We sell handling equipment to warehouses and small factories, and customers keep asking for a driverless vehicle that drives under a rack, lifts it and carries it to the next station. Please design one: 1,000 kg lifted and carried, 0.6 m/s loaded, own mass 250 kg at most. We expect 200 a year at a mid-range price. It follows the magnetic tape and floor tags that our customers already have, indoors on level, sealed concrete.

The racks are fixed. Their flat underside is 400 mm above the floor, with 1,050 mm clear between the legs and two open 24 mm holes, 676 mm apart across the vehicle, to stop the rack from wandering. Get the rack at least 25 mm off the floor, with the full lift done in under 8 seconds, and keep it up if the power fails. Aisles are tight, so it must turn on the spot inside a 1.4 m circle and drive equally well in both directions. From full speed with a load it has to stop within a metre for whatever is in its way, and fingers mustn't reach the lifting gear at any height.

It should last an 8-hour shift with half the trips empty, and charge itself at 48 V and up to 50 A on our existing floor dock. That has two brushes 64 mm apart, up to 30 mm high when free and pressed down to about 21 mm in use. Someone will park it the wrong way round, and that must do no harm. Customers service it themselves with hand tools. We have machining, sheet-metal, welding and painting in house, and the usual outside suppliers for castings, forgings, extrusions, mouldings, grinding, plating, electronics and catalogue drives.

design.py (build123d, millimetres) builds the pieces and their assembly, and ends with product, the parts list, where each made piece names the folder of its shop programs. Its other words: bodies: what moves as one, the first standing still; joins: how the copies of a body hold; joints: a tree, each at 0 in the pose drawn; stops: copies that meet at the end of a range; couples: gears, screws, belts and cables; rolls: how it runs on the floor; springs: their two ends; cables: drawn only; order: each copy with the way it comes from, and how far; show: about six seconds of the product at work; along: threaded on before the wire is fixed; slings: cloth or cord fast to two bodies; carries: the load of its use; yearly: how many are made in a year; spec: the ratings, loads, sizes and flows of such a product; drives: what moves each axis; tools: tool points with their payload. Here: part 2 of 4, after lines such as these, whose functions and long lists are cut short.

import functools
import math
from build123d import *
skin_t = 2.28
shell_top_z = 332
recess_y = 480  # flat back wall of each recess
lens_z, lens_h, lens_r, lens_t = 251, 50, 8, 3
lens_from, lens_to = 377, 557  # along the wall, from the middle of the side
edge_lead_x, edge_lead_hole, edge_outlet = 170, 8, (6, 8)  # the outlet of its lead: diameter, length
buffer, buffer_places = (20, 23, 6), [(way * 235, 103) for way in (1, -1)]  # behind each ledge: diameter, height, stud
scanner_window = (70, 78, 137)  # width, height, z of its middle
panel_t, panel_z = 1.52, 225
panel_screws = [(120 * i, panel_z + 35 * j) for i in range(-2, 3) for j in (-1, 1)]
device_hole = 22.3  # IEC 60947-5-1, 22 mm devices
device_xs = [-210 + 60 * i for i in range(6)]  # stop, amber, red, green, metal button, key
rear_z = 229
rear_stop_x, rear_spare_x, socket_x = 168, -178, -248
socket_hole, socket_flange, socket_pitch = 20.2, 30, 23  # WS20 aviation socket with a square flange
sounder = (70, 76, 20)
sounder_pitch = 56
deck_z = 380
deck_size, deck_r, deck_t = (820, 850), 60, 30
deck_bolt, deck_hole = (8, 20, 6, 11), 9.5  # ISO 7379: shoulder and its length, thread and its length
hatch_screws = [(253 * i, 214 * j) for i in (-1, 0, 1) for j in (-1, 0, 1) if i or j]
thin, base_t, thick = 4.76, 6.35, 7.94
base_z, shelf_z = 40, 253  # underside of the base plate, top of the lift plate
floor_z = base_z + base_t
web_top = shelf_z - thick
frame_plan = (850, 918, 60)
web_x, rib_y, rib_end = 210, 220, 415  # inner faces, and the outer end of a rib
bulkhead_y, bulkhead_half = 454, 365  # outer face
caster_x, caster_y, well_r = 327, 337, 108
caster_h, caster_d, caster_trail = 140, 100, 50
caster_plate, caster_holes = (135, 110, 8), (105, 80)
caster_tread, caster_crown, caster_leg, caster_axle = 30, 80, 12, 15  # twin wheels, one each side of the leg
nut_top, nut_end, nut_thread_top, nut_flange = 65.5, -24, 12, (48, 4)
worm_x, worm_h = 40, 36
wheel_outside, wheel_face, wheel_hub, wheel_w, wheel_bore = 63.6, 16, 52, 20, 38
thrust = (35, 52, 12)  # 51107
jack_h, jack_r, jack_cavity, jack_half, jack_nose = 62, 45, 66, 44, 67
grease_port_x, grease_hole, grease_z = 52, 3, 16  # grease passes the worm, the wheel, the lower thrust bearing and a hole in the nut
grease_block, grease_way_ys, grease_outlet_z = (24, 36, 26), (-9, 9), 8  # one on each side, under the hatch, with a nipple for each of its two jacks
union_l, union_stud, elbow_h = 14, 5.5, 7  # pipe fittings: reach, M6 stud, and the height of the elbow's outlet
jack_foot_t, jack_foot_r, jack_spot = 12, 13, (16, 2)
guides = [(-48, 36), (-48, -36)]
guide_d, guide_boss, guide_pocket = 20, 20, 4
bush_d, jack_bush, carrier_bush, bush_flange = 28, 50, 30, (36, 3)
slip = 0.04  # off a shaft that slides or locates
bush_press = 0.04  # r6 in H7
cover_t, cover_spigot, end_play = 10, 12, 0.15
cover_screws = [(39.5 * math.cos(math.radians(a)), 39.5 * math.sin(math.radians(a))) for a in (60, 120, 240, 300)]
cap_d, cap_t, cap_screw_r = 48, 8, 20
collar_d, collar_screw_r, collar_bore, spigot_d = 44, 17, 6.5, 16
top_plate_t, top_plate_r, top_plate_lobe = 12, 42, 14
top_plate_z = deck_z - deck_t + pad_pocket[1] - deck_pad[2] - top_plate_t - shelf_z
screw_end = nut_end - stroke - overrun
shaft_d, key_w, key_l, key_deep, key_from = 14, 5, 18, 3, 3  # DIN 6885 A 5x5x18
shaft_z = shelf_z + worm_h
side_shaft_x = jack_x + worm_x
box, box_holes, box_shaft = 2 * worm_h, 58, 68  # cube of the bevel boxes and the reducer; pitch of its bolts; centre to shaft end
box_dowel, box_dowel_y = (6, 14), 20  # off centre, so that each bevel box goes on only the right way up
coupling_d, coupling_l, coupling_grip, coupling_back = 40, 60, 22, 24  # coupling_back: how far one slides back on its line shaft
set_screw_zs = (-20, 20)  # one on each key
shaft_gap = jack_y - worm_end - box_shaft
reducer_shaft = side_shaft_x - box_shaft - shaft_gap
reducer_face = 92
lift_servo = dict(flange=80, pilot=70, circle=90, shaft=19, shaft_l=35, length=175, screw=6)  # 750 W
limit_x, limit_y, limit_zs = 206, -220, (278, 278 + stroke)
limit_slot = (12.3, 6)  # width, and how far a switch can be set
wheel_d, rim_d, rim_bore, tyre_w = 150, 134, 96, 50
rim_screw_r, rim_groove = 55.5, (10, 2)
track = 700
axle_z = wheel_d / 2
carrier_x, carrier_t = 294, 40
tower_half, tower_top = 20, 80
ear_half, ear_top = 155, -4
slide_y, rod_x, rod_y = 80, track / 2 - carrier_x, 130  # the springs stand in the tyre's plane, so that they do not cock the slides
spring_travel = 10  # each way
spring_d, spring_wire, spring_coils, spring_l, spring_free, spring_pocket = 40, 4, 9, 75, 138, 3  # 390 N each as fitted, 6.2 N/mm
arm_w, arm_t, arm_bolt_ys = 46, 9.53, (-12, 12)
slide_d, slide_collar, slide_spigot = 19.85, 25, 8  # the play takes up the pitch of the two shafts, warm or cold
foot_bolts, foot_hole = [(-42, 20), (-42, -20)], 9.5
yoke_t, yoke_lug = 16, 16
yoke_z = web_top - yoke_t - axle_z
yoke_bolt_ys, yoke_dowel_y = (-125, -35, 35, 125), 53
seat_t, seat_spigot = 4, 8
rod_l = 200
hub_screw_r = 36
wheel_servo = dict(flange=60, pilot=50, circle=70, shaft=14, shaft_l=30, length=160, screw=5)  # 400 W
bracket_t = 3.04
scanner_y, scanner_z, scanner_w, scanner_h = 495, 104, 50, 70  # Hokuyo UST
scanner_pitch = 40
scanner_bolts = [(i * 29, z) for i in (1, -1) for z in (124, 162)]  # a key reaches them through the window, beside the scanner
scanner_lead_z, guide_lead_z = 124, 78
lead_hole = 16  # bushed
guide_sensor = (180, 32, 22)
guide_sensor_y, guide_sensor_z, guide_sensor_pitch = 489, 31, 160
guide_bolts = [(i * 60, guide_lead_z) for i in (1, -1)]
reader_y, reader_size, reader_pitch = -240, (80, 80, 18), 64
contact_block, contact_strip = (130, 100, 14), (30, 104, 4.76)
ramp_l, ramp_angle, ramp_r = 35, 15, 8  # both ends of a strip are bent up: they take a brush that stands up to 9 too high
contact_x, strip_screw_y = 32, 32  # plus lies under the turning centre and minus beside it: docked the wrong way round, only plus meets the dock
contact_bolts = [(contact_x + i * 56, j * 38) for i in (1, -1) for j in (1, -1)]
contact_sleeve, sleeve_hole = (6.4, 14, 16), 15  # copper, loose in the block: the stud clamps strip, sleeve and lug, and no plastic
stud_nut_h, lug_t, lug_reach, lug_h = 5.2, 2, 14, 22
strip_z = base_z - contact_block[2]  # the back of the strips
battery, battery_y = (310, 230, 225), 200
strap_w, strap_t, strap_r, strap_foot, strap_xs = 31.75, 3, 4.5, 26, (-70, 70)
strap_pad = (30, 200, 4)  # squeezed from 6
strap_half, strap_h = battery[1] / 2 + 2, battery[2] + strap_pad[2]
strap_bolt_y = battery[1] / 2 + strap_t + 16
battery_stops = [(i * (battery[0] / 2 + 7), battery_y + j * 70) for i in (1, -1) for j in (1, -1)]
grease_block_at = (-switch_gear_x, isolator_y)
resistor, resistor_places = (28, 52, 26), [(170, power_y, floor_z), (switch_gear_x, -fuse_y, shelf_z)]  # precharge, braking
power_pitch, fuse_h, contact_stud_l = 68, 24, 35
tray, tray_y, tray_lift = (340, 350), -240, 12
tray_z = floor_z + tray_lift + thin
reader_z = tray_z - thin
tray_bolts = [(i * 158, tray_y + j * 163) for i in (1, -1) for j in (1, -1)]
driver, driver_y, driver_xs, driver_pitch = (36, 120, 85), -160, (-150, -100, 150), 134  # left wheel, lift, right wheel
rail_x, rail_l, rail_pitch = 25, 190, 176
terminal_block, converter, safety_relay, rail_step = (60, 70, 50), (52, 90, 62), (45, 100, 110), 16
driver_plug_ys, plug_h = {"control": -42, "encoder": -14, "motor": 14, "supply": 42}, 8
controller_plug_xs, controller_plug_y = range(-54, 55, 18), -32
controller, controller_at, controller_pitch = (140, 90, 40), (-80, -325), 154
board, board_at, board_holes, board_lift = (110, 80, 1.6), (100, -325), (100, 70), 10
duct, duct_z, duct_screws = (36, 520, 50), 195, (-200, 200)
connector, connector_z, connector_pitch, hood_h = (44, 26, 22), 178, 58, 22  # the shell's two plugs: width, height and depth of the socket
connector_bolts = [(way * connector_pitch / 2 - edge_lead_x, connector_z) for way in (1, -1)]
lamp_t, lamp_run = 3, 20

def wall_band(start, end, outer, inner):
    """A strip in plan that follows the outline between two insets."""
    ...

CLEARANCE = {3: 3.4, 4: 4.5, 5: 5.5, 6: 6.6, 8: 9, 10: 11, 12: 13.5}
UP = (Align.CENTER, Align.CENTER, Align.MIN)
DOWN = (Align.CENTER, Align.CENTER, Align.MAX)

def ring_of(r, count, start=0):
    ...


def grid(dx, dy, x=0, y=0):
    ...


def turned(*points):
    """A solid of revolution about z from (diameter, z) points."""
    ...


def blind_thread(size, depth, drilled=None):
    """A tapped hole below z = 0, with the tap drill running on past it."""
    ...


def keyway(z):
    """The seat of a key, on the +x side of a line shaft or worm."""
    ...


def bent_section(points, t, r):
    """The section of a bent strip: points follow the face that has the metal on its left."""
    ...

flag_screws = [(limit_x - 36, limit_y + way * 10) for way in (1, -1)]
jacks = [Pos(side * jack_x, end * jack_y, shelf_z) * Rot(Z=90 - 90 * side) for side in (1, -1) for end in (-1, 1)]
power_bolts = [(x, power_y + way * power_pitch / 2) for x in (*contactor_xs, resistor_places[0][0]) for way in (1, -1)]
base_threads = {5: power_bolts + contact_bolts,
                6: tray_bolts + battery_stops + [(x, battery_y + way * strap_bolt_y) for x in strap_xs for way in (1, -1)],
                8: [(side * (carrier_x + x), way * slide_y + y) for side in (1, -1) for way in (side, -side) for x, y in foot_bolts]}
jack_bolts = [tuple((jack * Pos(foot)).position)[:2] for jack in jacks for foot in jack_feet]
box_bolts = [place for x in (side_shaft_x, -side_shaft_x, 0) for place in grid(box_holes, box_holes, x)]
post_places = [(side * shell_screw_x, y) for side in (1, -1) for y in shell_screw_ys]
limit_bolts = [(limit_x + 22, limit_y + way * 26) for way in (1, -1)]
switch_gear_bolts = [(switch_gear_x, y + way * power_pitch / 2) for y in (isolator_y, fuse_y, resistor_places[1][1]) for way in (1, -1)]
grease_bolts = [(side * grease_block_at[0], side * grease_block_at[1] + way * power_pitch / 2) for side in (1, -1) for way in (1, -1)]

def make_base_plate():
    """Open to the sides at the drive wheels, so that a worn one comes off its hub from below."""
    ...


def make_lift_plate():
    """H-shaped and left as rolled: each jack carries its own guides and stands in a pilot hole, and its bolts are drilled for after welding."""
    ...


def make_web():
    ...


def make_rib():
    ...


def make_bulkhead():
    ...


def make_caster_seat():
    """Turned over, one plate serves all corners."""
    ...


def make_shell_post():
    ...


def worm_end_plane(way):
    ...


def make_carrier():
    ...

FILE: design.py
def spring_arm_blank():
    with BuildSketch(mode=Mode.PRIVATE) as blank:
        with Locations((2 - carrier_t / 2, 0)):
            Rectangle(rod_x + carrier_t / 2 - 2, arm_w, align=(Align.MIN, Align.CENTER))
        with Locations((rod_x, 0)):
            Circle(arm_w / 2)
            Circle(14 / 2, mode=Mode.SUBTRACT)
        with Locations([(0, y) for y in arm_bolt_ys]):
            Circle(CLEARANCE[8] / 2, mode=Mode.SUBTRACT)
    return blank.face()


def make_spring_arm():
    with BuildPart() as arm:
        extrude(spring_arm_blank(), arm_t, dir=(0, 0, 1))
        with Locations((rod_x, 0, arm_t)):
            Cylinder((spring_d + 1) / 2, spring_pocket, align=DOWN, mode=Mode.SUBTRACT)
    return arm.part


def make_slide_foot():
    """Bolted under the base where the slide shaft stands, it takes the traction at the shaft's lower end."""
    (x, y), rim = foot_bolts[0], guide_d / 2 + 7
    with BuildPart() as foot:
        with BuildSketch() as outline:
            Polygon((x - 11, -y - 11), (x + 12, -y - 11), (rim, -rim), (rim, rim), (x + 12, y + 11), (x - 11, y + 11), align=None)
            fillet(outline.vertices(), 10)
            Circle(guide_d / 2, mode=Mode.SUBTRACT)
            with Locations(foot_bolts):
                Circle(foot_hole / 2, mode=Mode.SUBTRACT)
        extrude(amount=thick)
    return foot.part


def yoke_outline():
    with BuildSketch(mode=Mode.PRIVATE) as outline:
        half = [(carrier_t / 2, rod_y - yoke_lug), (rod_x + yoke_lug, rod_y - yoke_lug), (rod_x + yoke_lug, rod_y + yoke_lug), (-carrier_t / 2, rod_y + yoke_lug)]
        Polygon(*half, *[(x, -y) for x, y in half[::-1]], align=None)
        fillet([v for v in outline.vertices() if v.X > 0], 10)
    return outline.face()


def make_yoke():
    with BuildPart() as yoke:
        extrude(yoke_outline(), yoke_t, dir=(0, 0, 1))
        with Locations((0, slide_y), (0, -slide_y)):
            add(turned((0, 0), (guide_d + 1, 0), (guide_d, 0.5), (guide_d, slide_spigot + 0.5), (0, slide_spigot + 0.5)), mode=Mode.SUBTRACT)
            with Locations((0, 0, yoke_t)):
                CounterSinkHole(CLEARANCE[8] / 2, 2.24 * 8 / 2 + 0.3, counter_sink_angle=90)
        for x, ys, d in ((0, yoke_bolt_ys, 10), (rod_x, (rod_y, -rod_y), 12), (0, (yoke_dowel_y, -yoke_dowel_y), 7.98)):
            with Locations([(x, y) for y in ys]):
                Hole(d / 2)
    return yoke.part


def slide_outline(d=slide_d):
    """From the top, which sits in the yoke, to the end in the foot. The lower shoulder is the bump stop."""
    stop, end = tower_top + bush_flange[1] + spring_travel - yoke_z, base_z - thick - 1 - axle_z - yoke_z
    return [(guide_d - slip - 1, slide_spigot), (guide_d - slip, slide_spigot - 0.5), (guide_d - slip, 0), (slide_collar, 0), (slide_collar, stop), (d, stop), (d, end + 1), (slide_d - 2, end)]


def make_slide_shaft():
    with BuildPart() as shaft:
        outline = slide_outline()
        add(turned((0, outline[0][1]), *outline, (0, outline[-1][1])))
        with Locations((0, 0, slide_spigot)):
            add(blind_thread(8, 16), mode=Mode.SUBTRACT)
    return shaft.part


def make_spring():  # drawn as the room that its coils take
    with BuildPart() as spring:
        Cylinder(spring_d / 2, spring_l, align=UP)
        Hole(spring_d / 2 - spring_wire)
    return spring.part


seat_outside = [(spring_d - 2 * spring_wire - 3, -seat_spigot), (spring_d - 2 * spring_wire - 1, 1 - seat_spigot), (spring_d - 2 * spring_wire - 1, 0), (spring_d, 0), (spring_d, seat_t)]


def make_spring_seat():
    with BuildPart() as seat:
        add(turned((12.5, -seat_spigot), *seat_outside, (12.5, seat_t)))
    return seat.part


rim_tread = [(rim_d, 0), (rim_d, (tyre_w - rim_groove[0]) / 2), (rim_d - 2 * rim_groove[1], (tyre_w - rim_groove[0]) / 2)]
rim_tread += [(d, tyre_w - z) for d, z in rim_tread[::-1]]


def make_rim():
    """A groove holds the tyre sideways, and a knurl on both lands takes its torque."""
    with BuildPart() as rim:
        add(turned((rim_bore + 2, 0), *rim_tread, (rim_bore, tyre_w), (rim_bore, 1)))
        with Locations([(x, y, tyre_w) for x, y in ring_of(rim_screw_r, 8)]):
            CounterBoreHole(CLEARANCE[5] / 2, 9.5 / 2, 8)
    return rim.part


tyre_outline = [(wheel_d - 6, 0), (wheel_d, 3), (wheel_d, tyre_w - 3), (wheel_d - 6, tyre_w), *rim_tread[::-1]]


def make_tyre():
    with BuildPart() as tyre:
        add(turned(*tyre_outline))
    return tyre.part


# ================================================================ brackets and carriers of the electrics
def make_scanner_bracket():
    with BuildPart() as bracket:
        with BuildSketch(Plane.YZ):
            add(bent_section([(bulkhead_y, scanner_z + scanner_h), (bulkhead_y, scanner_z - bracket_t), (scanner_y + scanner_w / 2 - 1, scanner_z - bracket_t)], bracket_t, bracket_t))
        extrude(amount=scanner_window[0] / 2 - 1, both=True)
        with BuildSketch(Plane.XY.offset(scanner_z)):
            with Locations([(way * (scanner_w / 2 + 10), scanner_y + 10) for way in (1, -1)]):
                RectangleRounded(20, scanner_w + 20, 2)
        extrude(amount=-bracket_t, mode=Mode.SUBTRACT)
        with Locations(Plane.XZ.offset(-bulkhead_y)):
            for places, d in ((scanner_bolts, CLEARANCE[3]), ([(0, scanner_lead_z)], lead_hole)):
                with Locations(places):
                    Hole(d / 2, 5)
        with Locations([(way * scanner_pitch / 2, scanner_y, scanner_z) for way in (1, -1)]):
            Hole(CLEARANCE[3] / 2, 5)
    return bracket.part


def make_sensor_bracket():
    """Aluminium, so that the guide sensor sees only the tape."""
    under = guide_sensor_z + guide_sensor[2]
    with BuildPart() as bracket:
        with BuildSketch(Plane.YZ):
            add(bent_section([(bulkhead_y, guide_lead_z + 14), (bulkhead_y, under), (guide_sensor_y + guide_sensor[1] / 2, under)], bracket_t, 4))
        extrude(amount=guide_sensor[0] / 2, both=True)
        with Locations(Plane.XZ.offset(-bulkhead_y)):
            for places, d in ((guide_bolts, CLEARANCE[4]), ([(0, guide_lead_z)], lead_hole)):
                with Locations(places):
                    Hole(d / 2, 5)
        for xs, d in (((guide_sensor_pitch / 2, -guide_sensor_pitch / 2), 5.4), ((0,), lead_hole)):  # M4 clinch nuts; the lead
            with Locations([(x, guide_sensor_y, under) for x in xs]):
                Hole(d / 2, 5)
    return bracket.part


def make_limit_bracket():
    with BuildPart() as bracket:
        with BuildSketch(Plane.XZ):
            add(bent_section([(0, limit_zs[1] + 14 - shelf_z), (0, 0), (32, 0)], bracket_t, bracket_t))
        extrude(amount=35, both=True)
        with BuildSketch(Plane.YZ):
            with Locations([(0, z - shelf_z) for z in limit_zs]):
                SlotCenterToCenter(limit_slot[1], limit_slot[0], rotation=90)
        extrude(amount=bracket_t, mode=Mode.SUBTRACT)
        with Locations((22, 26), (22, -26)):
            Hole(CLEARANCE[5] / 2, 5)
    return bracket.part


def make_battery_strap():
    half = strap_half
    with BuildPart() as strap:
        with BuildSketch(Plane.YZ):
            add(bent_section([(-half - strap_foot, 0), (-half, 0), (-half, strap_h), (half, strap_h), (half, 0), (half + strap_foot, 0)], strap_t, strap_r))
        extrude(amount=strap_w / 2, both=True)
        with Locations((0, strap_bolt_y), (0, -strap_bolt_y)):
            Hole(CLEARANCE[6] / 2, 5)
    return strap.part


driver_bolts = [(x, driver_y + way * driver_pitch / 2) for x in driver_xs for way in (1, -1)]
rail_bolts = [(rail_x + way * rail_pitch / 2, driver_y) for way in (1, -1)]
controller_bolts = grid(controller_pitch, controller[1] - 30, *controller_at)
board_bolts = grid(*board_holes, *board_at)
reader_bolts = grid(reader_pitch, reader_pitch, 0, reader_y)
tray_threads = {4: driver_bolts + rail_bolts + controller_bolts + reader_bolts, 3: board_bolts}


def make_tray():
    with BuildPart() as plate:
        with BuildSketch():
            with Locations((0, tray_y)):
                RectangleRounded(*tray, 8)
            with Locations(tray_bolts):
                Circle(CLEARANCE[6] / 2, mode=Mode.SUBTRACT)
            with Locations((0, reader_y)):
                RectangleRounded(90, 40, 10, mode=Mode.SUBTRACT)
            for size, places in tray_threads.items():
                with Locations(places):
                    Circle(size / 2, mode=Mode.SUBTRACT)
        extrude(amount=thin)
    return plate.part


def make_contact_block():
    """Insulates the two charging strips under the base."""
    with BuildPart() as block:
        Box(*contact_block, align=DOWN)
        with Locations(Pos(Z=-contact_block[2]) * Rot(X=180)):
            with Locations([(x - contact_x, y) for x, y in contact_bolts]):
                CounterBoreHole(CLEARANCE[5] / 2, 5, 6)
        with Locations(grid(2 * contact_x, 2 * strip_screw_y)):
            Hole(CLEARANCE[6] / 2)
        with Locations((contact_x, 0), (-contact_x, 0)):
            Hole(sleeve_hole / 2)
    return block.part


strip_holes = [(0, y, -contact_strip[2]) for y in (-strip_screw_y, 0, strip_screw_y)]


def make_contact_strip():
    """The stud in its middle takes the current; the screws on each side only hold it to the block."""
    width, length, t = contact_strip
    tip_y, tip_z = length / 2 + ramp_l * math.cos(math.radians(ramp_angle)), ramp_l * math.sin(math.radians(ramp_angle))
    with BuildPart() as strip:
        with BuildSketch(Plane.YZ):
            add(bent_section([(tip_y, tip_z), (length / 2, 0), (-length / 2, 0), (-tip_y, tip_z)], t, ramp_r))
        extrude(amount=width / 2, both=True)
        with Locations([Pos(hole) * Rot(X=180) for hole in strip_holes]):
            CounterSinkHole(CLEARANCE[6] / 2, 2.24 * 6 / 2, counter_sink_angle=90)
    return strip.part


def make_interface_board():
    with BuildPart() as pcb:
        with BuildSketch():
            RectangleRounded(*board[:2], 3)
            with Locations(grid(*board_holes)):
                Circle(3.2 / 2, mode=Mode.SUBTRACT)
        extrude(amount=board[2])
    return pcb.part


# ================================================================ standard parts
KEY_AF = {3: 2.5, 4: 3, 5: 4, 6: 5, 8: 6, 10: 8}
HEAD_D = {3: 5.5, 4: 7, 5: 8.5, 6: 10, 8: 13, 10: 16}
NUT_AF = {6: 10, 12: 18, 16: 19, 20: 23}


@functools.cache
def make_screw(standard, d, length):
    tip = [(d, 0.1 * d - length), (0.8 * d, -length), (0, -length)]
    with BuildPart() as screw:
        if standard == "ISO4762":
            top, socket = d, KEY_AF[d]
            add(turned((0, top), (HEAD_D[d] - 0.15 * d, top), (HEAD_D[d], 0.9 * d), (HEAD_D[d], 0), (d, 0), *tip))
        elif standard == "ISO4026":
            top, socket = 0, d / 2
            add(turned((0, 0), (d, 0), *tip))
        elif standard == "ISO10642":
            top, socket = 0, 0.625 * d
            add(turned((0, 0), (2.24 * d, 0), (d, -0.62 * d), *tip))
        else:
            top, socket = 0.55 * d, 0.625 * d
            with BuildSketch(Plane.XZ):
                with BuildLine():
                    Polyline((0.95 * d, 0.08 * d), (0.95 * d, 0), (d / 2, 0), *[(a / 2, z) for a, z in tip], (0, top), (0.38 * d, top))
                    RadiusArc((0.38 * d, top), (0.95 * d, 0.08 * d), d)
                make_face()
            revolve(axis=Axis.Z)
        with BuildSketch(Plane.XY.offset(top)):
            RegularPolygon(socket / 2, 6, major_radius=False)
        extrude(amount=-0.45 * d, mode=Mode.SUBTRACT)
    return screw.part


def make_nut(d, height):
    with BuildPart() as nut:
        with BuildSketch():
            RegularPolygon(NUT_AF[d] / 2, 6, major_radius=False)
            Circle(d / 2, mode=Mode.SUBTRACT)
        extrude(amount=height)
    return nut.part


def make_lock_nut(d, metal, height):
    with BuildPart() as nut:
        add(make_nut(d, metal))
        add(turned((d, metal), (0.94 * NUT_AF[d], metal), (0.8 * NUT_AF[d], height), (d, height)))
    return nut.part


def make_ring(bore, outside, width):
    """Bushes, seals, spacers and the rings of bearings."""
    with BuildPart() as ring:
        Cylinder(outside / 2, width, align=UP)
        Hole(bore / 2)
        chamfer(ring.edges().filter_by(GeomType.CIRCLE), min(0.3, width / 5))
    return ring.part


def make_rod(d, length):
    with BuildPart() as rod:
        Cylinder(d / 2, length, align=DOWN)
        chamfer(rod.edges().filter_by(GeomType.CIRCLE), 0.6)
    return rod.part


def make_dowel(d, length):
    with BuildPart() as dowel:
        Cylinder(d / 2, length, align=UP)
        chamfer(dowel.edges().filter_by(GeomType.CIRCLE), d / 10)
    return dowel.part


def make_flanged_bush():
    """Its flange stands on z = 0."""
    bore, outside, end = guide_d + 0.03, bush_d + bush_press, bush_flange[1] - carrier_bush
    with BuildPart() as bush:
        add(turned((bore, end), (outside - 1, end), (outside, end + 0.5), (outside, 0), (bush_flange[0], 0), bush_flange, (bore + 1, bush_flange[1]), (bore, bush_flange[1] - 0.5)))
    return bush.part


def make_shoulder_screw():
    d, length, size, threaded = deck_bolt
    with BuildPart() as screw:
        add(turned((0, 5.5), (12, 5.5), (13, 5), (13, 0), (d, 0), (d, -length), (size, -length), (size, 0.6 - length - threaded), (size - 1.2, -length - threaded), (0, -length - threaded)))
        with BuildSketch(Plane.XY.offset(5.5)):
            RegularPolygon(2, 6, major_radius=False)
        extrude(amount=-3.3, mode=Mode.SUBTRACT)
    return screw.part


def make_grease_nipple():
    with BuildPart() as nipple:  # DIN 71412 A
        with BuildSketch():
            RegularPolygon(3.5, 6, major_radius=False)
        extrude(amount=3)
        add(turned((0, -union_stud), (6, -union_stud), (6, 4), (4.8, 5), (4.8, 6), (6.5, 7), (6.5, 8), (4, 10), (0, 10)))
    return nipple.part


def make_grease_union():  # its bore is left out, as is the elbow's
    with BuildPart() as union:
        with BuildSketch():
            RegularPolygon(4, 6, major_radius=False)
        extrude(amount=4)
        with BuildSketch(Plane.XY.offset(union_l)):
            RegularPolygon(4, 6, major_radius=False)
        extrude(amount=-7)
        add(turned((0, -union_stud), (6, -union_stud), (6, union_l), (0, union_l)))
    return union.part


def make_grease_elbow():
    """Its outlet swivels, and looks along +y."""
    with BuildPart() as elbow:
        with BuildSketch():
            RegularPolygon(4.5, 6, major_radius=False, rotation=30)
        extrude(amount=elbow_h + 4.5)
        Cylinder(6 / 2, union_stud, align=DOWN)
        with Locations(Plane.ZX * Pos(elbow_h, 0)):
            add(turned((0, 0), (6, 0), (6, union_l - 7), (8, union_l - 7), (8, union_l), (0, union_l)))
    return elbow.part


def make_buffer():
    d, height, stud = buffer
    with BuildPart() as rubber:
        add(turned((0, -stud), (stud, -stud), (stud, 0), (d, 0), (d, height - 3), (d - 6, height), (0, height)))
    return rubber.part


def make_clinch_nut(d, shank, body, height):
    with BuildPart() as nut:
        add(turned((d, -0.9), (shank, -0.9), (shank, 0), (body, 0), (body, height), (d, height)))
    return nut.part


def make_cable_bush(length):
    with BuildPart() as bush:
        add(turned((lead_hole - 4, -length), (lead_hole - 0.6, -length), (lead_hole + 0.4, 0.5 - length), (lead_hole + 0.4, 0), (lead_hole + 3, 0), (lead_hole + 3, 1.5), (lead_hole - 4, 1.5)))
    return bush.part


def make_cable_lug():
    with BuildPart() as lug:
        with BuildSketch():
            SlotCenterPoint((0, -lug_reach / 2), (0, 0), 12)
            Circle(6.4 / 2, mode=Mode.SUBTRACT)
        extrude(amount=lug_t)
        with Locations((0, -lug_reach)):
            Cylinder(9 / 2, lug_h, align=UP)
    return lug.part


def make_key():
    with BuildPart() as key:
        add(keyway(0))
    return key.part


# ================================================================ bought units of the drives
def keyed_bore(d, depth):
    """Below z = 0, with its keyway on +x."""
    with BuildPart(mode=Mode.PRIVATE) as bore:
        Cylinder(d / 2, depth, align=DOWN)
        Box(d / 2 + 2.3, key_w, depth, align=(Align.MIN, Align.CENTER, Align.MAX))
    return bore.part


def keyed_shaft(d, start, end):
    """Along z, with its key on +x near the end."""
    with BuildPart(mode=Mode.PRIVATE) as shaft:
        with Locations((0, 0, start)):
            Cylinder((d - 0.02) / 2, end - start, align=UP)
        chamfer(shaft.edges().group_by(Axis.Z)[-1], 0.5)
        with Locations(((d - shaft_d) / 2, 0)):
            add(keyway(end - key_from - key_l / 2))
    return shaft.part


servo_flange_t, servo_brake_l, servo_encoder_l = 9, 38, 24


def servo_section(servo):
    with BuildSketch(mode=Mode.PRIVATE) as section:
        RectangleRounded(servo["flange"], servo["flange"], 6)
        with PolarLocations(servo["circle"] / 2 + 3, 4, 45):
            Circle(servo["screw"] + 4.5, mode=Mode.SUBTRACT)
        Circle(servo["shaft"] / 2 + 0.3, mode=Mode.SUBTRACT)
    return section.face()


def make_servo_stator(servo):
    """IEC-style servo flange: pilot and bolt circle as named in its sizes."""
    length = servo["length"] - servo_brake_l - servo_encoder_l
    with BuildPart() as stator:
        with BuildSketch():
            RectangleRounded(servo["flange"], servo["flange"], 4)
        extrude(amount=-servo_flange_t)
        Cylinder(servo["pilot"] / 2, 3, align=UP)
        with PolarLocations(servo["circle"] / 2, 4, 45):
            Hole(CLEARANCE[servo["screw"]] / 2)
        Hole(servo["shaft"] / 2 + 0.3)
        extrude(servo_section(servo), length, dir=(0, 0, -1))
        with Locations((0, 0, -18)):
            Cylinder(servo["flange"] * 0.27 + 0.5, length - 28, align=DOWN, mode=Mode.SUBTRACT)
        with Locations((0, servo["flange"] / 2, 16 - length)):
            Box(22, 14, 24, align=(Align.CENTER, Align.MIN, Align.CENTER))
    return stator.part


def make_servo_rotor(servo):
    with BuildPart() as rotor:
        add(keyed_shaft(servo["shaft"], 8 - servo["length"], servo["shaft_l"]))
        with Locations((0, 0, -19)):
            Cylinder(servo["flange"] * 0.27, servo["length"] - servo_brake_l - servo_encoder_l - 30, align=DOWN)
    return rotor.part


def make_servo_brake(servo):
    with BuildPart() as brake:
        extrude(servo_section(servo).moved(Pos(Z=servo_encoder_l - servo["length"])), servo_brake_l, dir=(0, 0, 1))
    return brake.part


def make_servo_encoder(servo):
    with BuildPart() as encoder:
        with Locations((0, 0, -servo["length"])):
            Cylinder(servo["flange"] / 2 - 3, servo_encoder_l, align=UP)
        fillet(encoder.edges().group_by(Axis.Z)[0], 4)
        with Locations((0, 0, 7 - servo["length"])):
            Cylinder(servo["shaft"] / 2 + 0.3, servo_encoder_l, align=UP, mode=Mode.SUBTRACT)
        with Locations((0, servo["flange"] / 2 - 5, servo_encoder_l / 2 + 2 - servo["length"])):
            Box(16, 15, 16, align=(Align.CENTER, Align.MIN, Align.CENTER))
    return encoder.part


hub_face = track / 2 - tyre_w / 2 - carrier_x - carrier_t / 2  # from the carrier to the rim


def make_hub_spindle():
    with BuildPart() as spindle:
        add(turned((17, -4), (wheel_servo["pilot"], -4), (wheel_servo["pilot"], 0), (88, 0), (88, 54), (23, 54), (23, 39.95), (17, 39.95)))
        with PolarLocations(hub_screw_r, 4):
            Cylinder(8 / 2, 15, align=UP, mode=Mode.SUBTRACT)
    return spindle.part


def make_hub():
    with BuildPart() as hub:
        barrel, end = rim_bore - slip, hub_face + tyre_w + 2
        add(turned((88.4, 2), (122, 2), (122, hub_face), (barrel, hub_face), (barrel, end - 1), (barrel - 2, end), (0, end), (0, 55), (88.4, 55)))
        with Locations((0, 0, hub_face)):
            with PolarLocations(rim_screw_r, 8):
                Hole(5 / 2, hub_face)
    return hub.part


def make_hub_sun():
    with BuildPart() as sun:
        add(turned((0, -33), (30, -33), (30, -5), (16, -5), (16, 40), (22, 40), (22, 54.95), (0, 54.95)))
        with Locations(Pos(Z=-33) * Rot(X=180)):
            add(keyed_bore(wheel_servo["shaft"], 24), mode=Mode.SUBTRACT)
    return sun.part


def gear_cube():
    with BuildPart(mode=Mode.PRIVATE) as cube:
        Box(box, box, box)
        chamfer(cube.edges(), 1.5)
        with Locations([Rot(X=turn) * Pos(x, y, box / 2) for turn in (0, 180) for x, y in grid(box_holes, box_holes)]):
            CounterBoreHole(CLEARANCE[6] / 2, 11 / 2, 6.5)
    return cube.part


gear_room = 50  # the bevel wheels are drawn as their pitch cones
bevel_wheel = [(0, 14.5), (28, 14.5), (44, 22.5), (40, 24.95), (0, 24.95)]


def make_bevel_case():
    with BuildPart() as case:
        add(gear_cube())
        Cylinder(22, box + 12, rotation=(90, 0, 0))
        Cylinder(22, box / 2 + 6, rotation=(0, -90, 0), align=UP)
        with Locations([Rot(Y=turn) * Pos(0, box_dowel_y, box / 2) for turn in (0, 180)]):
            Hole(box_dowel[0] / 2 + 0.05, 8)
        Box(gear_room, gear_room, gear_room - 4, mode=Mode.SUBTRACT)
        Cylinder(shaft_d / 2 + 0.2, box + 12, rotation=(90, 0, 0), mode=Mode.SUBTRACT)
        Cylinder(shaft_d / 2 + 0.2, box, rotation=(0, -90, 0), align=UP, mode=Mode.SUBTRACT)
    return case.part


def make_through_shaft(half):
    with BuildPart() as shaft:
        add(keyed_shaft(shaft_d, 0, half))
        mirror(about=Plane.XY)
        add(turned(*bevel_wheel))
    return shaft.part


def make_bevel_input():
    with BuildPart() as shaft:
        add(keyed_shaft(shaft_d, 20, box_shaft))
        add(turned(*bevel_wheel))
    return shaft.part


def make_reducer_case():
    """Right-angle planetary reducer; the servo's flange looks toward -y."""
    with BuildPart() as case:
        add(gear_cube())
        Cylinder(22, 2 * (reducer_shaft - coupling_grip - 5), rotation=(0, 90, 0))
        with Locations(Plane.XZ.offset(box / 2)):
            Cylinder(32, reducer_face - box / 2, align=UP)
        with BuildSketch(Plane.XZ.offset(reducer_face)):
            RectangleRounded(lift_servo["flange"], lift_servo["flange"], 4)
            with PolarLocations(lift_servo["circle"] / 2, 4, 45):
                Circle(6 / 2, mode=Mode.SUBTRACT)
        extrude(amount=-16)
        with Locations(Plane.XZ):
            add(turned((0, 0), (shaft_d + 0.4, 0), (shaft_d + 0.4, reducer_face - 42), (37, reducer_face - 42), (37, reducer_face - 4), (lift_servo["pilot"] + slip, reducer_face - 4),
                       (lift_servo["pilot"] + slip, reducer_face), (0, reducer_face)), mode=Mode.SUBTRACT)
        Box(gear_room, gear_room, gear_room - 4, mode=Mode.SUBTRACT)
        Cylinder(shaft_d / 2 + 0.2, 2 * reducer_shaft, rotation=(0, 90, 0), mode=Mode.SUBTRACT)
    return case.part


def make_reducer_input():
    with BuildPart() as shaft:
        add(turned(*bevel_wheel[:-1], (shaft_d, bevel_wheel[-1][1]), (shaft_d, reducer_face - 41.95), (36, reducer_face - 41.95), (36, reducer_face - 6), (0, reducer_face - 6)))
        with Locations((0, 0, reducer_face - 6)):
            add(keyed_bore(lift_servo["shaft"], lift_servo["shaft_l"] - 5), mode=Mode.SUBTRACT)
    return shaft.part


def make_coupling():  # two hubs and a spider, drawn as one
    with BuildPart() as coupling:
        Cylinder(coupling_d / 2, coupling_l)
        chamfer(coupling.edges().filter_by(GeomType.CIRCLE), 1)
        with PolarLocations(coupling_d / 2, 6):
            Box(3, 4, coupling_l - 2 * coupling_grip, mode=Mode.SUBTRACT)
        with Locations(Pos(Z=coupling_l / 2)):
            add(keyed_bore(shaft_d - 0.02, coupling_l), mode=Mode.SUBTRACT)
        with Locations([Plane.YZ * Pos(0, z) for z in set_screw_zs]):
            Cylinder(5 / 2, coupling_d, align=UP, mode=Mode.SUBTRACT)
    return coupling.part


race_z = caster_h - caster_plate[2] - 9


def make_caster_plate():
    with BuildPart() as plate:
        with BuildSketch(Plane.XY.offset(caster_h)):
            RectangleRounded(*caster_plate[:2], 10)
            with Locations(grid(*caster_holes)):
                Circle(CLEARANCE[10] / 2, mode=Mode.SUBTRACT)
        extrude(amount=-caster_plate[2])
        add(turned((0, race_z + 9), (84, race_z + 9), (84, race_z), (20, race_z), (20, race_z - 8.2), (32, race_z - 8.2), (32, race_z - 11), (0, race_z - 11)))
    return plate.part


def make_caster_fork():
    outer = caster_leg / 2 + caster_tread + 0.4
    with BuildPart() as fork:
        with BuildSketch(Plane.YZ) as leg:
            Polygon((-30, race_z - 15), (caster_trail - 16, caster_d / 2 - 16), (caster_trail + 22, caster_d / 2 - 16), (34, race_z - 15), align=None)
            fillet(leg.vertices().group_by(Axis.Y)[0], 12)
        extrude(amount=caster_leg / 2, both=True)
        add(turned((0, race_z - 17), (72, race_z - 17), (90, race_z - 9), (90, race_z - 0.05), (20.2, race_z - 0.05), (20.2, race_z - 8), (32.4, race_z - 8), (32.4, race_z - 11.2), (0, race_z - 11.2)))
        with Locations(Plane.YZ * Pos(caster_trail, caster_d / 2)):
            add(turned((0, -outer - 3.5), (24, -outer - 3.5), (24, -outer), (caster_axle, -outer), (caster_axle, outer), (24, outer), (24, outer + 3.5), (0, outer + 3.5)))
    return fork.part


def make_caster_wheel():
    """Crowned, and free of its twin: the pair rolls round the swivel instead of scrubbing."""
    r, half = caster_d / 2, caster_tread / 2
    edge = r - caster_crown + math.sqrt(caster_crown**2 - (half - 2) ** 2)
    side = [(caster_axle / 2 + 0.05, half), (20, half), (22, half - 5), (36, half - 5), (38, half), (edge - 2.5, half), (edge, half - 2)]
    with BuildPart() as wheel:
        with BuildSketch(Plane.XZ):
            with BuildLine():
                Polyline(*side[::-1], *[(x, -z) for x, z in side])
                ThreePointArc(side[-1], (r, 0), (edge, 2 - half))
            make_face()
        revolve(axis=Axis.Z)
    return wheel.part


# ================================================================ panel devices: z = 0 on the panel, +z outward
legend_t, neck, neck_l = 3, 22, 12
contact_unit_l, jog_l = 44, 24  # behind the panel


def make_stop_disc_legend():
    with BuildPart() as disc:
        Cylinder(30, 1, align=UP)
        Hole(device_hole / 2)
    return disc.part


def make_stop_collar():
    with BuildPart() as collar:
        add(turned((0, -neck_l), (neck, -neck_l), (neck, 1), (28, 1), (28, 4), (25, 8), (18.2, 8), (18.2, 2), (0, 2)))
    return collar.part


def make_stop_mushroom():
    with BuildPart() as head:
        add(turned((0, 2), (18, 2), (18, 10), (27, 11), (30, 15), (30, 22), (0, 22)))
        fillet(head.edges().group_by(Axis.Z)[-1], 3)
    return head.part


def make_legend_holder():
    with BuildPart() as holder:
        with BuildSketch() as outline:
            Circle(15)
            Rectangle(30, 32, align=(Align.CENTER, Align.MIN))
            fillet(outline.vertices().group_by(Axis.Y)[-1], 2)
            Circle(device_hole / 2, mode=Mode.SUBTRACT)
        extrude(amount=legend_t)
        with Locations((0, 23, legend_t)):
            Box(24, 10, 1, align=DOWN, mode=Mode.SUBTRACT)
    return holder.part


def make_legend_insert():
    with BuildPart() as insert:
        with Locations((0, 23, legend_t)):
            Box(24, 10, 1, align=DOWN)
    return insert.part


def make_button_bezel():
    with BuildPart() as bezel:
        add(turned((0, -neck_l), (neck, -neck_l), (neck, legend_t), (27, legend_t), (27, 8), (29, 9), (29, 15), (27, 16), (23.2, 16), (23.2, 10), (0, 10)))
    return bezel.part


def make_button_cap():
    with BuildPart() as cap:
        with Locations((0, 0, 10)):
            Cylinder(11.5, 5.5, align=UP)
        fillet(cap.edges().group_by(Axis.Z)[-1], 1)
    return cap.part


def make_flat_bezel():
    """Of the metal button and of the key switch."""
    with BuildPart() as bezel:
        add(turned((0, -neck_l), (neck, -neck_l), (neck, legend_t), (26, legend_t), (26, 4.5), (22, 7), (17.2, 7), (17.2, -8), (0, -8)))
    return bezel.part


def make_metal_cap():
    with BuildPart() as cap:
        add(turned((0, -8), (17, -8), (17, 7), (15.5, 8), (13, 8), (13, 7.5), (11.5, 7.5), (11.5, 8), (0, 8)))
    return cap.part


key_hole_z, key_ring_r = 25, 8


def key_blank(blade):
    """Flat in the xz plane, with the hole of its bow at the origin and its blade toward -z."""
    with BuildPart(mode=Mode.PRIVATE) as key:
        with BuildSketch(Plane.XZ):
            with Locations((0, -5)):
                RectangleRounded(18, 20, 7)
            Circle(2.5, mode=Mode.SUBTRACT)
        extrude(amount=1.5, both=True)
        with Locations((0, 0, -14)):
            Box(6, 2, blade, align=DOWN)
    return key.part


def make_switch_key():
    with BuildPart() as key:
        with Locations((0, 0, key_hole_z)):
            add(key_blank(key_hole_z - 14 - 8))
    return key.part


def make_spare_key():
    with BuildPart() as key:
        add(key_blank(16))
    return key.part


def make_key_ring():
    with BuildPart() as ring:
        Torus(key_ring_r, 0.5)
    return ring.part

def make_contact_unit():
    """Threaded collar and contact blocks, screwed on from behind the panel."""
    with BuildPart() as unit:
        Cylinder(15, neck_l + 2, align=DOWN)
        Cylinder(neck / 2, neck_l + 2, align=DOWN, mode=Mode.SUBTRACT)
        with Locations((0, 0, -neck_l - 2)):
            Box(28, 32, contact_unit_l - neck_l - 2, align=DOWN)
        with Locations((0, 0, -neck_l - 10)):
            with Locations((0, 16), (0, -16)):
                Box(1.5, 4, contact_unit_l, align=DOWN, mode=Mode.SUBTRACT)
    return unit.part


def make_small_button():
    with BuildPart() as button:
        add(turned((0, -jog_l), (16, -jog_l), (16, 0), (22, 0), (22, 1.5), (20, 3), (15, 3), (15, 2.5), (14, 2.5), (14, 3), (0, 3)))
    return button.part


def make_socket():
    with BuildPart() as socket:
        with BuildSketch():
            RectangleRounded(socket_flange, socket_flange, 3.5)
            with Locations(grid(socket_pitch, socket_pitch)):
                Circle(CLEARANCE[3] / 2, mode=Mode.SUBTRACT)
        extrude(amount=3)
        add(turned((0, -14), (20, -14), (20, 16), (15, 16), (15, 4), (0, 4)))
    return socket.part


def make_plug():
    with BuildPart() as plug:
        add(turned((0, 4), (15, 4), (15, 16), (20, 16), (20, 9), (26, 9), (26, 24), (23, 27), (20, 27), (20, 44), (17, 47), (17, 50), (21, 50), (21, 56), (0, 56)))
        with Locations((0, 0, 11)):
            with PolarLocations(13, 24):
                Box(1, 1.2, 11, align=UP, mode=Mode.SUBTRACT)
        with Locations((0, 0, 53)):  # the ears of the cable clamp, and their screws
            Box(5, 30, 6)
            with Locations((0, 12), (0, -12)):
                Cylinder(2.5, 9, rotation=(0, 90, 0))
    return plug.part


def make_plug_tail():
    with BuildPart() as tail:
        add(turned((0, 56), (12, 56), (11, 79), (0, 79)))
    return tail.part


def make_dust_cap():
    with BuildPart() as cap:
        add(turned((0, 0), (24, 0), (26, -1), (26, -10), (20, -10), (20, -2), (0, -2)))
        Cylinder(3, 1.5, align=UP)  # the rivet, and the eye of its wire
        Box(10, 4, 1.5, align=(Align.MAX, Align.CENTER, Align.MIN))
    return cap.part


def make_sounder():
    with BuildPart() as case:
        with BuildSketch():
            RectangleRounded(*sounder[:2], 3)
        extrude(amount=sounder[2])
        chamfer(case.edges().group_by(Axis.Z)[-1], 1)
        with BuildSketch(Plane.XY.offset(sounder[2])):
            for y in range(-27, 28, 6):
                with Locations((0, y)):
                    SlotOverall(2 * math.sqrt(30**2 - y**2), 3)
        extrude(amount=-3, mode=Mode.SUBTRACT)
        with Locations((sounder_pitch / 2, 0), (-sounder_pitch / 2, 0)):
            Cylinder(4 / 2, 9, align=UP, mode=Mode.SUBTRACT)
    return case.part


def make_scanner():
    with BuildPart() as scanner:
        with BuildSketch():
            RectangleRounded(scanner_w, scanner_w, 5)
        extrude(amount=scanner_h / 2)
        chamfer(scanner.edges().group_by(Axis.Z)[-1], 2)
        add(turned((0, scanner_h / 2), (46, scanner_h / 2), (46, scanner_h / 2 + 4), (42, scanner_h / 2 + 5), (44, scanner_h - 6), (44, scanner_h - 2), (40, scanner_h), (0, scanner_h)))
        with Locations((0, scanner_w / 2, 20)):
            Box(30, 1, 12, mode=Mode.SUBTRACT)
            with GridLocations(6, 1, 4, 1):  # indicator lamps
                Cylinder(1.5, 1.6, rotation=(90, 0, 0))
        with Locations([(x, y, scanner_h / 2) for x, y in grid(scanner_pitch, scanner_pitch)]):  # sunk screws of the case
            Hole(2, 2.5)
        with Locations((scanner_pitch / 2, 0), (-scanner_pitch / 2, 0)):
            Cylinder(3 / 2, 6, align=UP, mode=Mode.SUBTRACT)
    return scanner.part


def make_lamp_strip():
    """Stuck on the edge of the lift plate, round its corner: the LEDs look out at the diffuser."""
    x, y, r = frame_plan
    with BuildPart() as strip:
        with BuildSketch():
            RectangleRounded(x + 2 * lamp_t, y + 2 * lamp_t, r + lamp_t)
            RectangleRounded(x, y, r, mode=Mode.SUBTRACT)
            with Locations((x / 2 - r - lamp_run, y / 2 - r - lamp_run)):
                Rectangle(2 * r, 2 * r, align=(Align.MIN, Align.MIN), mode=Mode.INTERSECT)
        extrude(amount=thick / 2, both=True)
    return strip.part


antenna_z = 20


def make_antenna():  # looks out through a lens
    with BuildPart() as antenna:
        extrude(Pos(Z=antenna_z - 6) * wall_band(lens_to - 75, lens_to - 5, skin_t + lens_t, skin_t + lens_t + 4), 12, dir=(0, 0, 1))
    return antenna.part


# ================================================================ bought electrics inside
def footed_case(size, holes, screw, foot):
    """A case on z = 0 with a mounting plate that reaches to its holes."""
    with BuildPart(mode=Mode.PRIVATE) as case:
        with BuildSketch():
            RectangleRounded(max(size[0], 2 * max(x for x, _ in holes) + 2.6 * screw), max(size[1], 2 * max(y for _, y in holes) + 2.6 * screw), 3)
            with Locations(holes):
                Circle(CLEARANCE[screw] / 2, mode=Mode.SUBTRACT)
        extrude(amount=foot)
        with BuildSketch():
            RectangleRounded(*size[:2], 2)
        extrude(amount=size[2])
    return case.part


foot_t, power_case, power_stud_y, power_stud_h = 4, (44, 52, 56), 14, 12
power_holes = [(0, power_pitch / 2), (0, -power_pitch / 2)]


def power_unit(height):
    with BuildPart(mode=Mode.PRIVATE) as unit:
        add(footed_case((*power_case[:2], height), power_holes, 5, foot_t))
        with Locations([(0, way * power_stud_y, height) for way in (1, -1)]):
            add(turned((0, 0), (14, 0), (14, 5), (8, 5), (8, power_stud_h), (0, power_stud_h)))
    return unit.part


def make_contactor():
    with BuildPart() as contactor:
        add(power_unit(power_case[2]))
        with Locations((power_case[0] / 2, 0, 30)):
            Box(12, 16, 10)
    return contactor.part


def make_fuse_holder():
    with BuildPart() as holder:
        add(power_unit(fuse_h))
        with Locations((0, 0, fuse_h)):
            Box(20, 12, 9, align=UP)
    return holder.part


def make_isolator():
    with BuildPart() as isolator:
        add(power_unit(power_case[2]))
        with Locations((14, 0, power_case[2])):
            Cylinder(6, 22, align=UP)
        with Locations((14, 0, power_case[2] + 22)):
            Box(8, 28, 12, align=UP)
    return isolator.part


def make_resistor():
    with BuildPart() as case:
        add(footed_case(resistor, power_holes, 5, foot_t))
        with Locations([(0, way * power_stud_y, resistor[2]) for way in (1, -1)]):
            Cylinder(3, 6, align=UP)
    return case.part


def make_grease_block():
    """Two separate ways, each from a nipple on top to an outlet toward +x."""
    with BuildPart() as block:
        add(footed_case(grease_block, power_holes, 5, foot_t))
        for y in grease_way_ys:
            with Locations((0, y, grease_block[2]), Plane.YZ * Pos(y, grease_outlet_z, grease_block[0] / 2)):
                CounterBoreHole(grease_hole / 2, 6 / 2, union_stud + 1.5, depth=grease_block[2] - grease_outlet_z + 1)
    return block.part


connector_nose, latch = (34, 12, 14), (1.5, 16, 10, 0.6)  # latch: thickness, length, width, barb


def make_shell_socket():
    """On the inside of a bulkhead: y is up, and the plug comes from above."""
    with BuildPart() as socket:
        add(footed_case(connector, [(connector_pitch / 2, 0), (-connector_pitch / 2, 0)], 4, foot_t))
        with Locations((0, connector[1] / 2, connector[2] / 2)):
            Box(connector_nose[0] + 0.4, 2 * connector_nose[1] + 1, connector_nose[2] + 0.4, mode=Mode.SUBTRACT)
            with Locations([(way * connector[0] / 2, 2 - latch[1], 0) for way in (1, -1)]):
                Box(2, 4.2, latch[2] + 1, mode=Mode.SUBTRACT)
    return socket.part


def make_shell_plug():
    t, length, width, barb = latch
    side = connector[0] / 2 + 0.1
    with BuildPart() as plug:
        Box(2 * (side + t), hood_h, connector[2] - 2, align=(Align.CENTER, Align.MIN, Align.CENTER))
        Box(*connector_nose, align=(Align.CENTER, Align.MAX, Align.CENTER))
        with BuildSketch():
            Polygon((side, 0), (side, 4 - length), (side - barb - 0.1, 4 - length), (side, -length), (side + t, -length), (side + t, 0), align=None)
            mirror(about=Plane.YZ)
        extrude(amount=width / 2, both=True)
    return plug.part


battery_posts = [(-120, 70), (120, 70)]  # plus, minus


def make_battery():  # charged in place; it lifts out with the deck off
    with BuildPart() as pack:
        with BuildSketch():
            RectangleRounded(*battery[:2], 8)
        extrude(amount=battery[2])
        chamfer(pack.edges().group_by(Axis.Z)[-1], 3)
        with Locations([(x, y, battery[2]) for x, y in battery_posts]):
            add(turned((0, 0), (26, 0), (26, 6), (8, 6), (8, 16), (0, 16)))
        with Locations((0, -70, battery[2])):
            Box(24, 16, 10, align=UP)
        with Locations([(way * 32, 0, battery[2]) for way in (1, -1)]):  # handles
            Box(12, 120, 40, align=UP)
            Box(12, 100, 30, align=UP, mode=Mode.SUBTRACT)
    return pack.part


def make_strap_pad():
    with BuildPart() as pad:
        Box(*strap_pad, align=UP)
    return pad.part


def make_servo_driver():
    with BuildPart() as unit:
        add(footed_case(driver, [(0, driver_pitch / 2), (0, -driver_pitch / 2)], 4, foot_t))
        with Locations([(driver[0] / 2, y, 10) for y in range(-50, 51, 10)]):
            Box(12, 6, driver[2], align=UP, mode=Mode.SUBTRACT)
        with Locations([(-3, y, driver[2]) for y in driver_plug_ys.values()]):
            Box(14, 20, plug_h, align=UP)
    return unit.part


def make_controller():
    with BuildPart() as unit:
        add(footed_case(controller, grid(controller_pitch, controller[1] - 30), 4, foot_t))
        with Locations([(x, 12, controller[2]) for x in range(-60, 61, 10)]):
            Box(5, 56, 10, mode=Mode.SUBTRACT)
        with Locations([(x, controller_plug_y, controller[2]) for x in controller_plug_xs]):
            Box(14, 14, plug_h, align=UP)
    return unit.part


rail_h = 7.5


def make_din_rail():
    with BuildPart() as rail:  # EN 60715, 35 x 7.5
        with BuildSketch(Plane.YZ):
            Polygon((-13.5, 0), (13.5, 0), (13.5, rail_h - 1), (17.5, rail_h - 1), (17.5, rail_h), (12.5, rail_h), (12.5, 1), (-12.5, 1), (-12.5, rail_h), (-17.5, rail_h), (-17.5, rail_h - 1), (-13.5, rail_h - 1), align=None)
        extrude(amount=rail_l / 2, both=True)
        with Locations((rail_pitch / 2, 0), (-rail_pitch / 2, 0)):
            Hole(CLEARANCE[4] / 2)
    return rail.part


def make_rail_unit(width, depth, height):
    """A module that clips on the rail, with a terminal step at each end."""
    with BuildPart() as unit:
        with BuildSketch(Plane.YZ):
            half = [(17.5, rail_h), (17.5, rail_h - 1), (15, rail_h - 1), (15, 3), (depth / 2, 3), (depth / 2, height - rail_step), (depth / 2 - rail_step, height - rail_step), (depth / 2 - rail_step, height)]
            Polygon(*half, *[(-y, z) for y, z in half[::-1]], align=None)
        extrude(amount=width / 2, both=True)
    return unit.part


def make_duct():
    """Open toward +z; its slots and lid are left off."""
    with BuildPart() as channel:
        Box(duct[2], duct[1], duct[0], align=UP)
        with Locations((0, 0, 2)):
            Box(duct[2] - 4, duct[1], duct[0], align=UP, mode=Mode.SUBTRACT)
        with Locations([(0, y) for y in duct_screws]):
            Hole(CLEARANCE[4] / 2)
    return channel.part


def make_guide_sensor():
    with BuildPart() as sensor:
        Box(*guide_sensor, align=UP)
        chamfer(sensor.edges().filter_by(Axis.Z), 3)
        with Locations((guide_sensor_pitch / 2, 0), (-guide_sensor_pitch / 2, 0)):
            Hole(CLEARANCE[4] / 2)
    return sensor.part


def make_tag_reader():
    with BuildPart() as reader:
        with BuildSketch():
            RectangleRounded(*reader_size[:2], 8)
        extrude(amount=-reader_size[2])
        with Locations(Pos(Z=-reader_size[2]) * Rot(X=180)):
            with Locations(grid(reader_pitch, reader_pitch)):
                CounterBoreHole(CLEARANCE[4] / 2, 4, 7)
    return reader.part


def make_proximity_switch():
    with BuildPart() as switch:
        add(turned((0, -11), (12, -11), (12, 30), (10, 31), (10, 39), (0, 39)))
    return switch.part


# ================================================================ places
FLIP, ALONG_X, ALONG_Y = Rot(X=180), Plane.YZ.location, Plane(origin=(0, 0, 0), x_dir=(0, 0, 1), z_dir=(0, 1, 0)).location
ACROSS = Plane(origin=(0, 0, 0), x_dir=(0, 0, 1), z_dir=(1, 0, 0)).location  # along x with the keys up
ends = [Location(), Rot(Z=180)]  # rear and front; right and left
front = Plane.XZ.offset(recess_y).location
rear = Rot(Z=180) * front
on_panel = front * Pos(0, panel_z, panel_t)
devices = [on_panel * Pos(x, 0) for x in device_xs]
stop_places = [devices[0], rear * Pos(-rear_stop_x, rear_z)]
socket_place = rear * Pos(-socket_x, rear_z)
key_place = devices[5] * Rot(Z=45)
ring_place = key_place * Pos(-key_ring_r, 0, key_hole_z)
spare_key_at = ring_place.position + Vector(0, 0, -key_ring_r - 2)
dust_cap_at = (socket_x + 5, recess_y + 16, rear_z - 38)
corner_turns = (Rot(X=180), Location(), Rot(Z=180), Rot(Y=180))  # right front, right rear, left front, left rear
lens_places = [Pos(Z=lens_z) * turn for turn in corner_turns]
corners = [Pos(side * caster_x, end * caster_y) for side in (1, -1) for end in (-1, 1)]
caster_wheels = [corner * Pos(way * ((caster_leg + caster_tread) / 2 + 0.2), caster_trail, caster_d / 2) for corner in corners for way in (1, -1)]
wheels = [jack * Pos(Z=worm_h) for jack in jacks]
thrusts = [place for wheel in wheels for place in (wheel * FLIP * Pos(Z=wheel_w / 2 + nut_flange[1]), wheel * Pos(Z=wheel_w / 2))]
worms = [jack * Pos(worm_x, 0, worm_h) * ALONG_Y for jack in jacks]
worm_ends = [jack * worm_end_plane(way).location for jack in jacks for way in (1, -1)]
driven_ways = (1, -1, -1, 1)  # the end of each worm that looks to the bevel box
driven_ends, free_ends = ([jack * worm_end_plane(sign * way).location for jack, way in zip(jacks, driven_ways)] for sign in (1, -1))
grease_elbows = [jack * Pos(grease_port_x, 0, jack_h) * Rot(Z=90 - 90 * way) for jack, way in zip(jacks, driven_ways)]
grease_blocks = [end * Pos(*grease_block_at, shelf_z) for end in ends]
grease_ways = [block * Pos(0, side * y) for block, side in zip(grease_blocks, (1, -1)) for y in grease_way_ys]  # in the order of the jacks
grease_unions = [way * Pos(grease_block[0] / 2, 0, grease_outlet_z) * ALONG_X for way in grease_ways]
top_plates = [jack * Pos(Z=top_plate_z) for jack in jacks]
bevels = [Pos(Z=shaft_z) * Rot(Y=turn) * Pos(side_shaft_x, 0) for turn in (0, 180)]  # the left box stands upside down
line_shafts = [Pos(side * side_shaft_x, end * (box_shaft + shaft_gap / 2), shaft_z) * ALONG_Y for side in (1, -1) for end in (-1, 1)]
line_shafts += [Pos(side * (reducer_shaft + shaft_gap / 2), 0, shaft_z) * ACROSS for side in (1, -1)]
couplings = [shaft * Pos(Z=way * (shaft_gap / 2 + coupling_grip - coupling_l / 2)) for shaft in line_shafts for way in (1, -1)]
lift_motor = Pos(0, -reducer_face, shaft_z) * Plane(origin=(0, 0, 0), x_dir=(0, 0, -1), z_dir=(0, 1, 0)).location  # its plugs look to the left
drives = [end * Pos(carrier_x, 0, axle_z) for end in ends]
wheel_motors = [drive * Pos(-carrier_t / 2, 0) * ALONG_X for drive in drives]
hubs = [drive * Pos(carrier_t / 2, 0) * ALONG_X for drive in drives]
slides = [drive * Pos(0, way * slide_y) for drive in drives for way in (1, -1)]
arms = [drive * Pos(0, way * rod_y, ear_top) for drive in drives for way in (1, -1)]
rods = [drive * Pos(rod_x, way * rod_y) for drive in drives for way in (1, -1)]
spring_z = ear_top + arm_t - spring_pocket
strip_screws = grid(2 * contact_x, 2 * strip_screw_y, contact_x)
strip_xs = (2 * contact_x, 0)  # minus, plus
inside_ends = [end * Plane.XZ.offset(thin - bulkhead_y).location for end in ends]
connectors = [face * Pos(-edge_lead_x, connector_z) for face in inside_ends]
clinched = [front * Pos(x, z) for x, z in panel_screws] + [socket_place * Pos(x, y) for x, y in grid(socket_pitch, socket_pitch)]
limit_places = [Pos(limit_x, limit_y, z) * ALONG_X for z in limit_zs]
duct_places = [end * Pos(web_x, 0, duct_z) * Rot(Y=-90) for end in ends]

SCREWS = {  # name: standard, thread, length, places
    "Hatch screw": ("ISO10642", 4, 12, [Pos(x, y, deck_z) for x, y in hatch_screws]),
    "Flag screw, thread lock": ("ISO4762", 5, 12, [Pos(x, y, deck_z - deck_t - bracket_t) * FLIP for x, y in flag_screws]),
    "Collar screw, thread lock": ("ISO4762", 5, 12, [plate * Pos(x, y, top_plate_t - collar_bore) for plate in top_plates for x, y in ring_of(collar_screw_r, 4, 45)]),
    "Guide screw, thread lock": ("ISO10642", 8, 20, [plate * Pos(x, y, top_plate_t - 0.3) for plate in top_plates for x, y in guides]),
    "Stop screw, thread lock": ("ISO4762", 10, 20, [jack * Pos(Z=screw_end - thick) * FLIP for jack in jacks]),
    "Cover screw": ("ISO4762", 5, 20, [jack * Pos(x, y, jack_h + cover_t) for jack in jacks for x, y in cover_screws]),
    "Cap screw": ("ISO4762", 4, 16, [end * Pos(x, y, cap_t) for end in worm_ends for x, y in ring_of(cap_screw_r, 3)]),
    "Jack bolt": ("ISO4762", 8, 20, [Pos(x, y, shelf_z + jack_foot_t - jack_spot[1]) for x, y in jack_bolts]),
    "Set screw, thread lock": ("ISO4026", 5, 10, [coupling * ALONG_X * Pos(0, z, shaft_d / 2 - key_deep + key_w + 10) for coupling in couplings for z in set_screw_zs]),
    "Gearbox bolt": ("ISO4762", 6, 75, [Pos(x, y, shelf_z + box - 6.5) for x, y in box_bolts]),
    "Lift motor bolt": ("ISO4762", 6, 20, [lift_motor * Pos(x, y, -servo_flange_t) * FLIP for x, y in ring_of(lift_servo["circle"] / 2, 4, 45)]),
    "Wheel motor bolt": ("ISO4762", 5, 20, [motor * Pos(x, y, -servo_flange_t) * FLIP for motor in wheel_motors for x, y in ring_of(wheel_servo["circle"] / 2, 4, 45)]),
    "Spindle bolt": ("ISO4762", 8, 40, [motor * Pos(x, y, 12) * FLIP for motor in wheel_motors for x, y in ring_of(hub_screw_r, 4)]),
    "Rim screw, thread lock": ("ISO4762", 5, 50, [hub * Pos(x, y, hub_face + tyre_w - 8) for hub in hubs for x, y in ring_of(rim_screw_r, 8)]),
    "Slide screw, thread lock": ("ISO10642", 8, 20, [slide * Pos(Z=yoke_z + yoke_t - 0.3) for slide in slides]),
    "Yoke bolt, thread lock": ("ISO4762", 10, 20, [end * Pos(carrier_x, y, shelf_z) for end in ends for y in yoke_bolt_ys]),
    "Arm bolt, thread lock": ("ISO4762", 8, 25, [arm * Pos(0, y, arm_t) for arm in arms for y in arm_bolt_ys]),
    "Foot bolt, thread lock": ("ISO4762", 8, 16, [Pos(x, y, base_z - thick) * FLIP for x, y in base_threads[8]]),
    "Caster bolt, thread lock": ("ISO4762", 10, 16, [corner * Pos(x, y, caster_h - caster_plate[2]) * FLIP for corner in corners for x, y in grid(*caster_holes)]),
    "Shell screw": ("ISO7380", 5, 12, [Pos(x, y, shell_top_z) for x, y in post_places]),
    "Panel screw": ("ISO7380", 3, 8, [front * Pos(x, z, panel_t) for x, z in panel_screws]),
    "Socket screw": ("ISO7380", 3, 8, [socket_place * Pos(x, y, 3) for x, y in grid(socket_pitch, socket_pitch)]),
    "Connector screw, thread lock": ("ISO4762", 4, 10, [face * Pos(x, z, foot_t) for face in inside_ends for x, z in connector_bolts]),
    "Sounder screw": ("ISO4762", 4, 10, [rear * Pos(way * sounder_pitch / 2, rear_z, -skin_t) * FLIP for way in (1, -1)]),
    "Scanner screw": ("ISO7380", 3, 8, [end * Pos(way * scanner_pitch / 2, scanner_y, scanner_z - bracket_t) * FLIP for end in ends for way in (1, -1)]),
    "Scanner bracket screw, thread lock": ("ISO4762", 3, 8, [end * Pos(x, bulkhead_y + bracket_t, z) * ALONG_Y for end in ends for x, z in scanner_bolts]),
    "Sensor screw": ("ISO4762", 4, 30, [end * Pos(way * guide_sensor_pitch / 2, guide_sensor_y, guide_sensor_z) * FLIP for end in ends for way in (1, -1)]),
    "Sensor bracket screw, thread lock": ("ISO4762", 4, 8, [end * Pos(x, bulkhead_y + bracket_t, z) * ALONG_Y for end in ends for x, z in guide_bolts]),
    "Reader screw": ("ISO4762", 4, 16, [Pos(x, y, reader_z - reader_size[2] + 7) * FLIP for x, y in reader_bolts]),
    "Contact block screw, thread lock": ("ISO4762", 5, 16, [Pos(x, y, base_z - contact_block[2] + 6) * FLIP for x, y in contact_bolts]),
    "Contact stud": ("ISO10642", 6, contact_stud_l, [Pos(x, 0, strip_z - contact_strip[2]) * FLIP for x in strip_xs]),
    "Strip screw": ("ISO10642", 6, contact_stud_l, [Pos(x, y, strip_z - contact_strip[2]) * FLIP for x, y in strip_screws]),
    "Limit bracket screw, thread lock": ("ISO4762", 5, 10, [Pos(x, y, shelf_z + bracket_t) for x, y in limit_bolts]),
    "Strap screw, thread lock": ("ISO4762", 6, 10, [Pos(x, battery_y + way * strap_bolt_y, floor_z + strap_t) for x in strap_xs for way in (1, -1)]),
    "Battery stop screw": ("ISO4762", 6, 20, [Pos(x, y, floor_z + tray_lift) for x, y in battery_stops]),
    "Power gear screw": ("ISO4762", 5, 10, [Pos(x, y, floor_z + foot_t) for x, y in power_bolts] + [Pos(x, y, shelf_z + foot_t) for x, y in switch_gear_bolts]),
    "Grease block screw": ("ISO4762", 5, 10, [Pos(x, y, shelf_z + foot_t) for x, y in grease_bolts]),
    "Tray screw": ("ISO4762", 6, 25, [Pos(x, y, tray_z) for x, y in tray_bolts]),
    "Module screw": ("ISO4762", 4, 10, [Pos(x, y, tray_z + foot_t) for x, y in driver_bolts + controller_bolts] + [Pos(x, y, tray_z + 1) for x, y in rail_bolts]),
    "Board screw": ("ISO4762", 3, 16, [Pos(x, y, tray_z + board_lift + board[2]) for x, y in board_bolts]),
    "Duct screw": ("ISO4762", 4, 8, [place * Pos(0, y, 2) for place in duct_places for y in duct_screws]),
}


def screws(name):
    standard, d, length, places = SCREWS[name]
    return [place * make_screw(standard, d, length) for place in places]


def at(places, piece):
    return [place * piece for place in places]


if __name__ == "__main__":
    button_cap, metal_cap, flat_bezel, contact_unit, thin_nut = make_button_cap(), make_metal_cap(), make_flat_bezel(), make_contact_unit(), make_nut(12, 6)
    spacer = make_ring(6.4, 12, tray_lift)
    thrust_cage, thrust_washer = make_ring(thrust[0] + 2, thrust[1], thrust[2] - 3.5), make_ring(thrust[0], thrust[1] - 0.4, 3.5)
    assembly = Compound(children=[
        Pos(Z=base_z) * make_base_plate(),  # Base plate-1
        Pos(Z=web_top) * make_lift_plate(),  # Lift plate-1
        *at([end * Plane.YZ.offset(web_x).location for end in ends], make_web()),  # Web
        *at([end * Plane.XZ.offset(y).location for end in ends for y in (rib_y, -rib_y - thin)], make_rib()),  # Rib
        *at([end * Plane.XZ.offset(-bulkhead_y).location for end in ends], make_bulkhead()),  # Bulkhead
        *at([corner * Pos(Z=caster_h + thick / 2) * turn * Pos(Z=-thick / 2) for corner, turn in zip(corners, corner_turns)], make_caster_seat()),  # Caster seat
        *at([Pos(x, y, shelf_z) for x, y in post_places], make_shell_post()),  # Shell post
        *at(corners, make_caster_plate()),  # Caster plate
        *at(corners, make_caster_fork()),  # Caster fork
        *at([place * ALONG_X for place in caster_wheels], make_caster_wheel()),  # Caster wheel
        *at([drive * Pos(Z=yoke_z) for drive in drives], make_yoke()),  # Yoke
        *at([drive * Pos(0, way * yoke_dowel_y, yoke_z + yoke_t - 14) for drive in drives for way in (1, -1)], make_dowel(8, 20)),  # Yoke dowel
        *at([slide * Pos(Z=yoke_z) for slide in slides], make_slide_shaft()),  # Slide shaft
        *at([slide * Pos(Z=base_z - thick - axle_z) for slide in slides], make_slide_foot()),  # Slide foot
        *at([rod * Pos(Z=yoke_z + yoke_t - 2) for rod in rods], make_rod(12, rod_l)),  # Spring rod
        *at([rod * Pos(Z=yoke_z - 6) for rod in rods], thin_nut),  # Rod nut
        *at([rod * Pos(Z=spring_z + spring_l + seat_t + 6 * k) for rod in rods for k in (0, 1)], thin_nut),  # Preload nut
        *at([rod * Pos(Z=spring_z + spring_l) for rod in rods], make_spring_seat()),  # Spring seat
        *at([rod * Pos(Z=spring_z) for rod in rods], make_spring()),  # Spring
        *at([rod * Pos(Z=ear_top - spring_travel) * FLIP for rod in rods], make_lock_nut(12, 10.8, 14.4)),  # Droop nut
        *at(drives, make_carrier()),  # Carrier
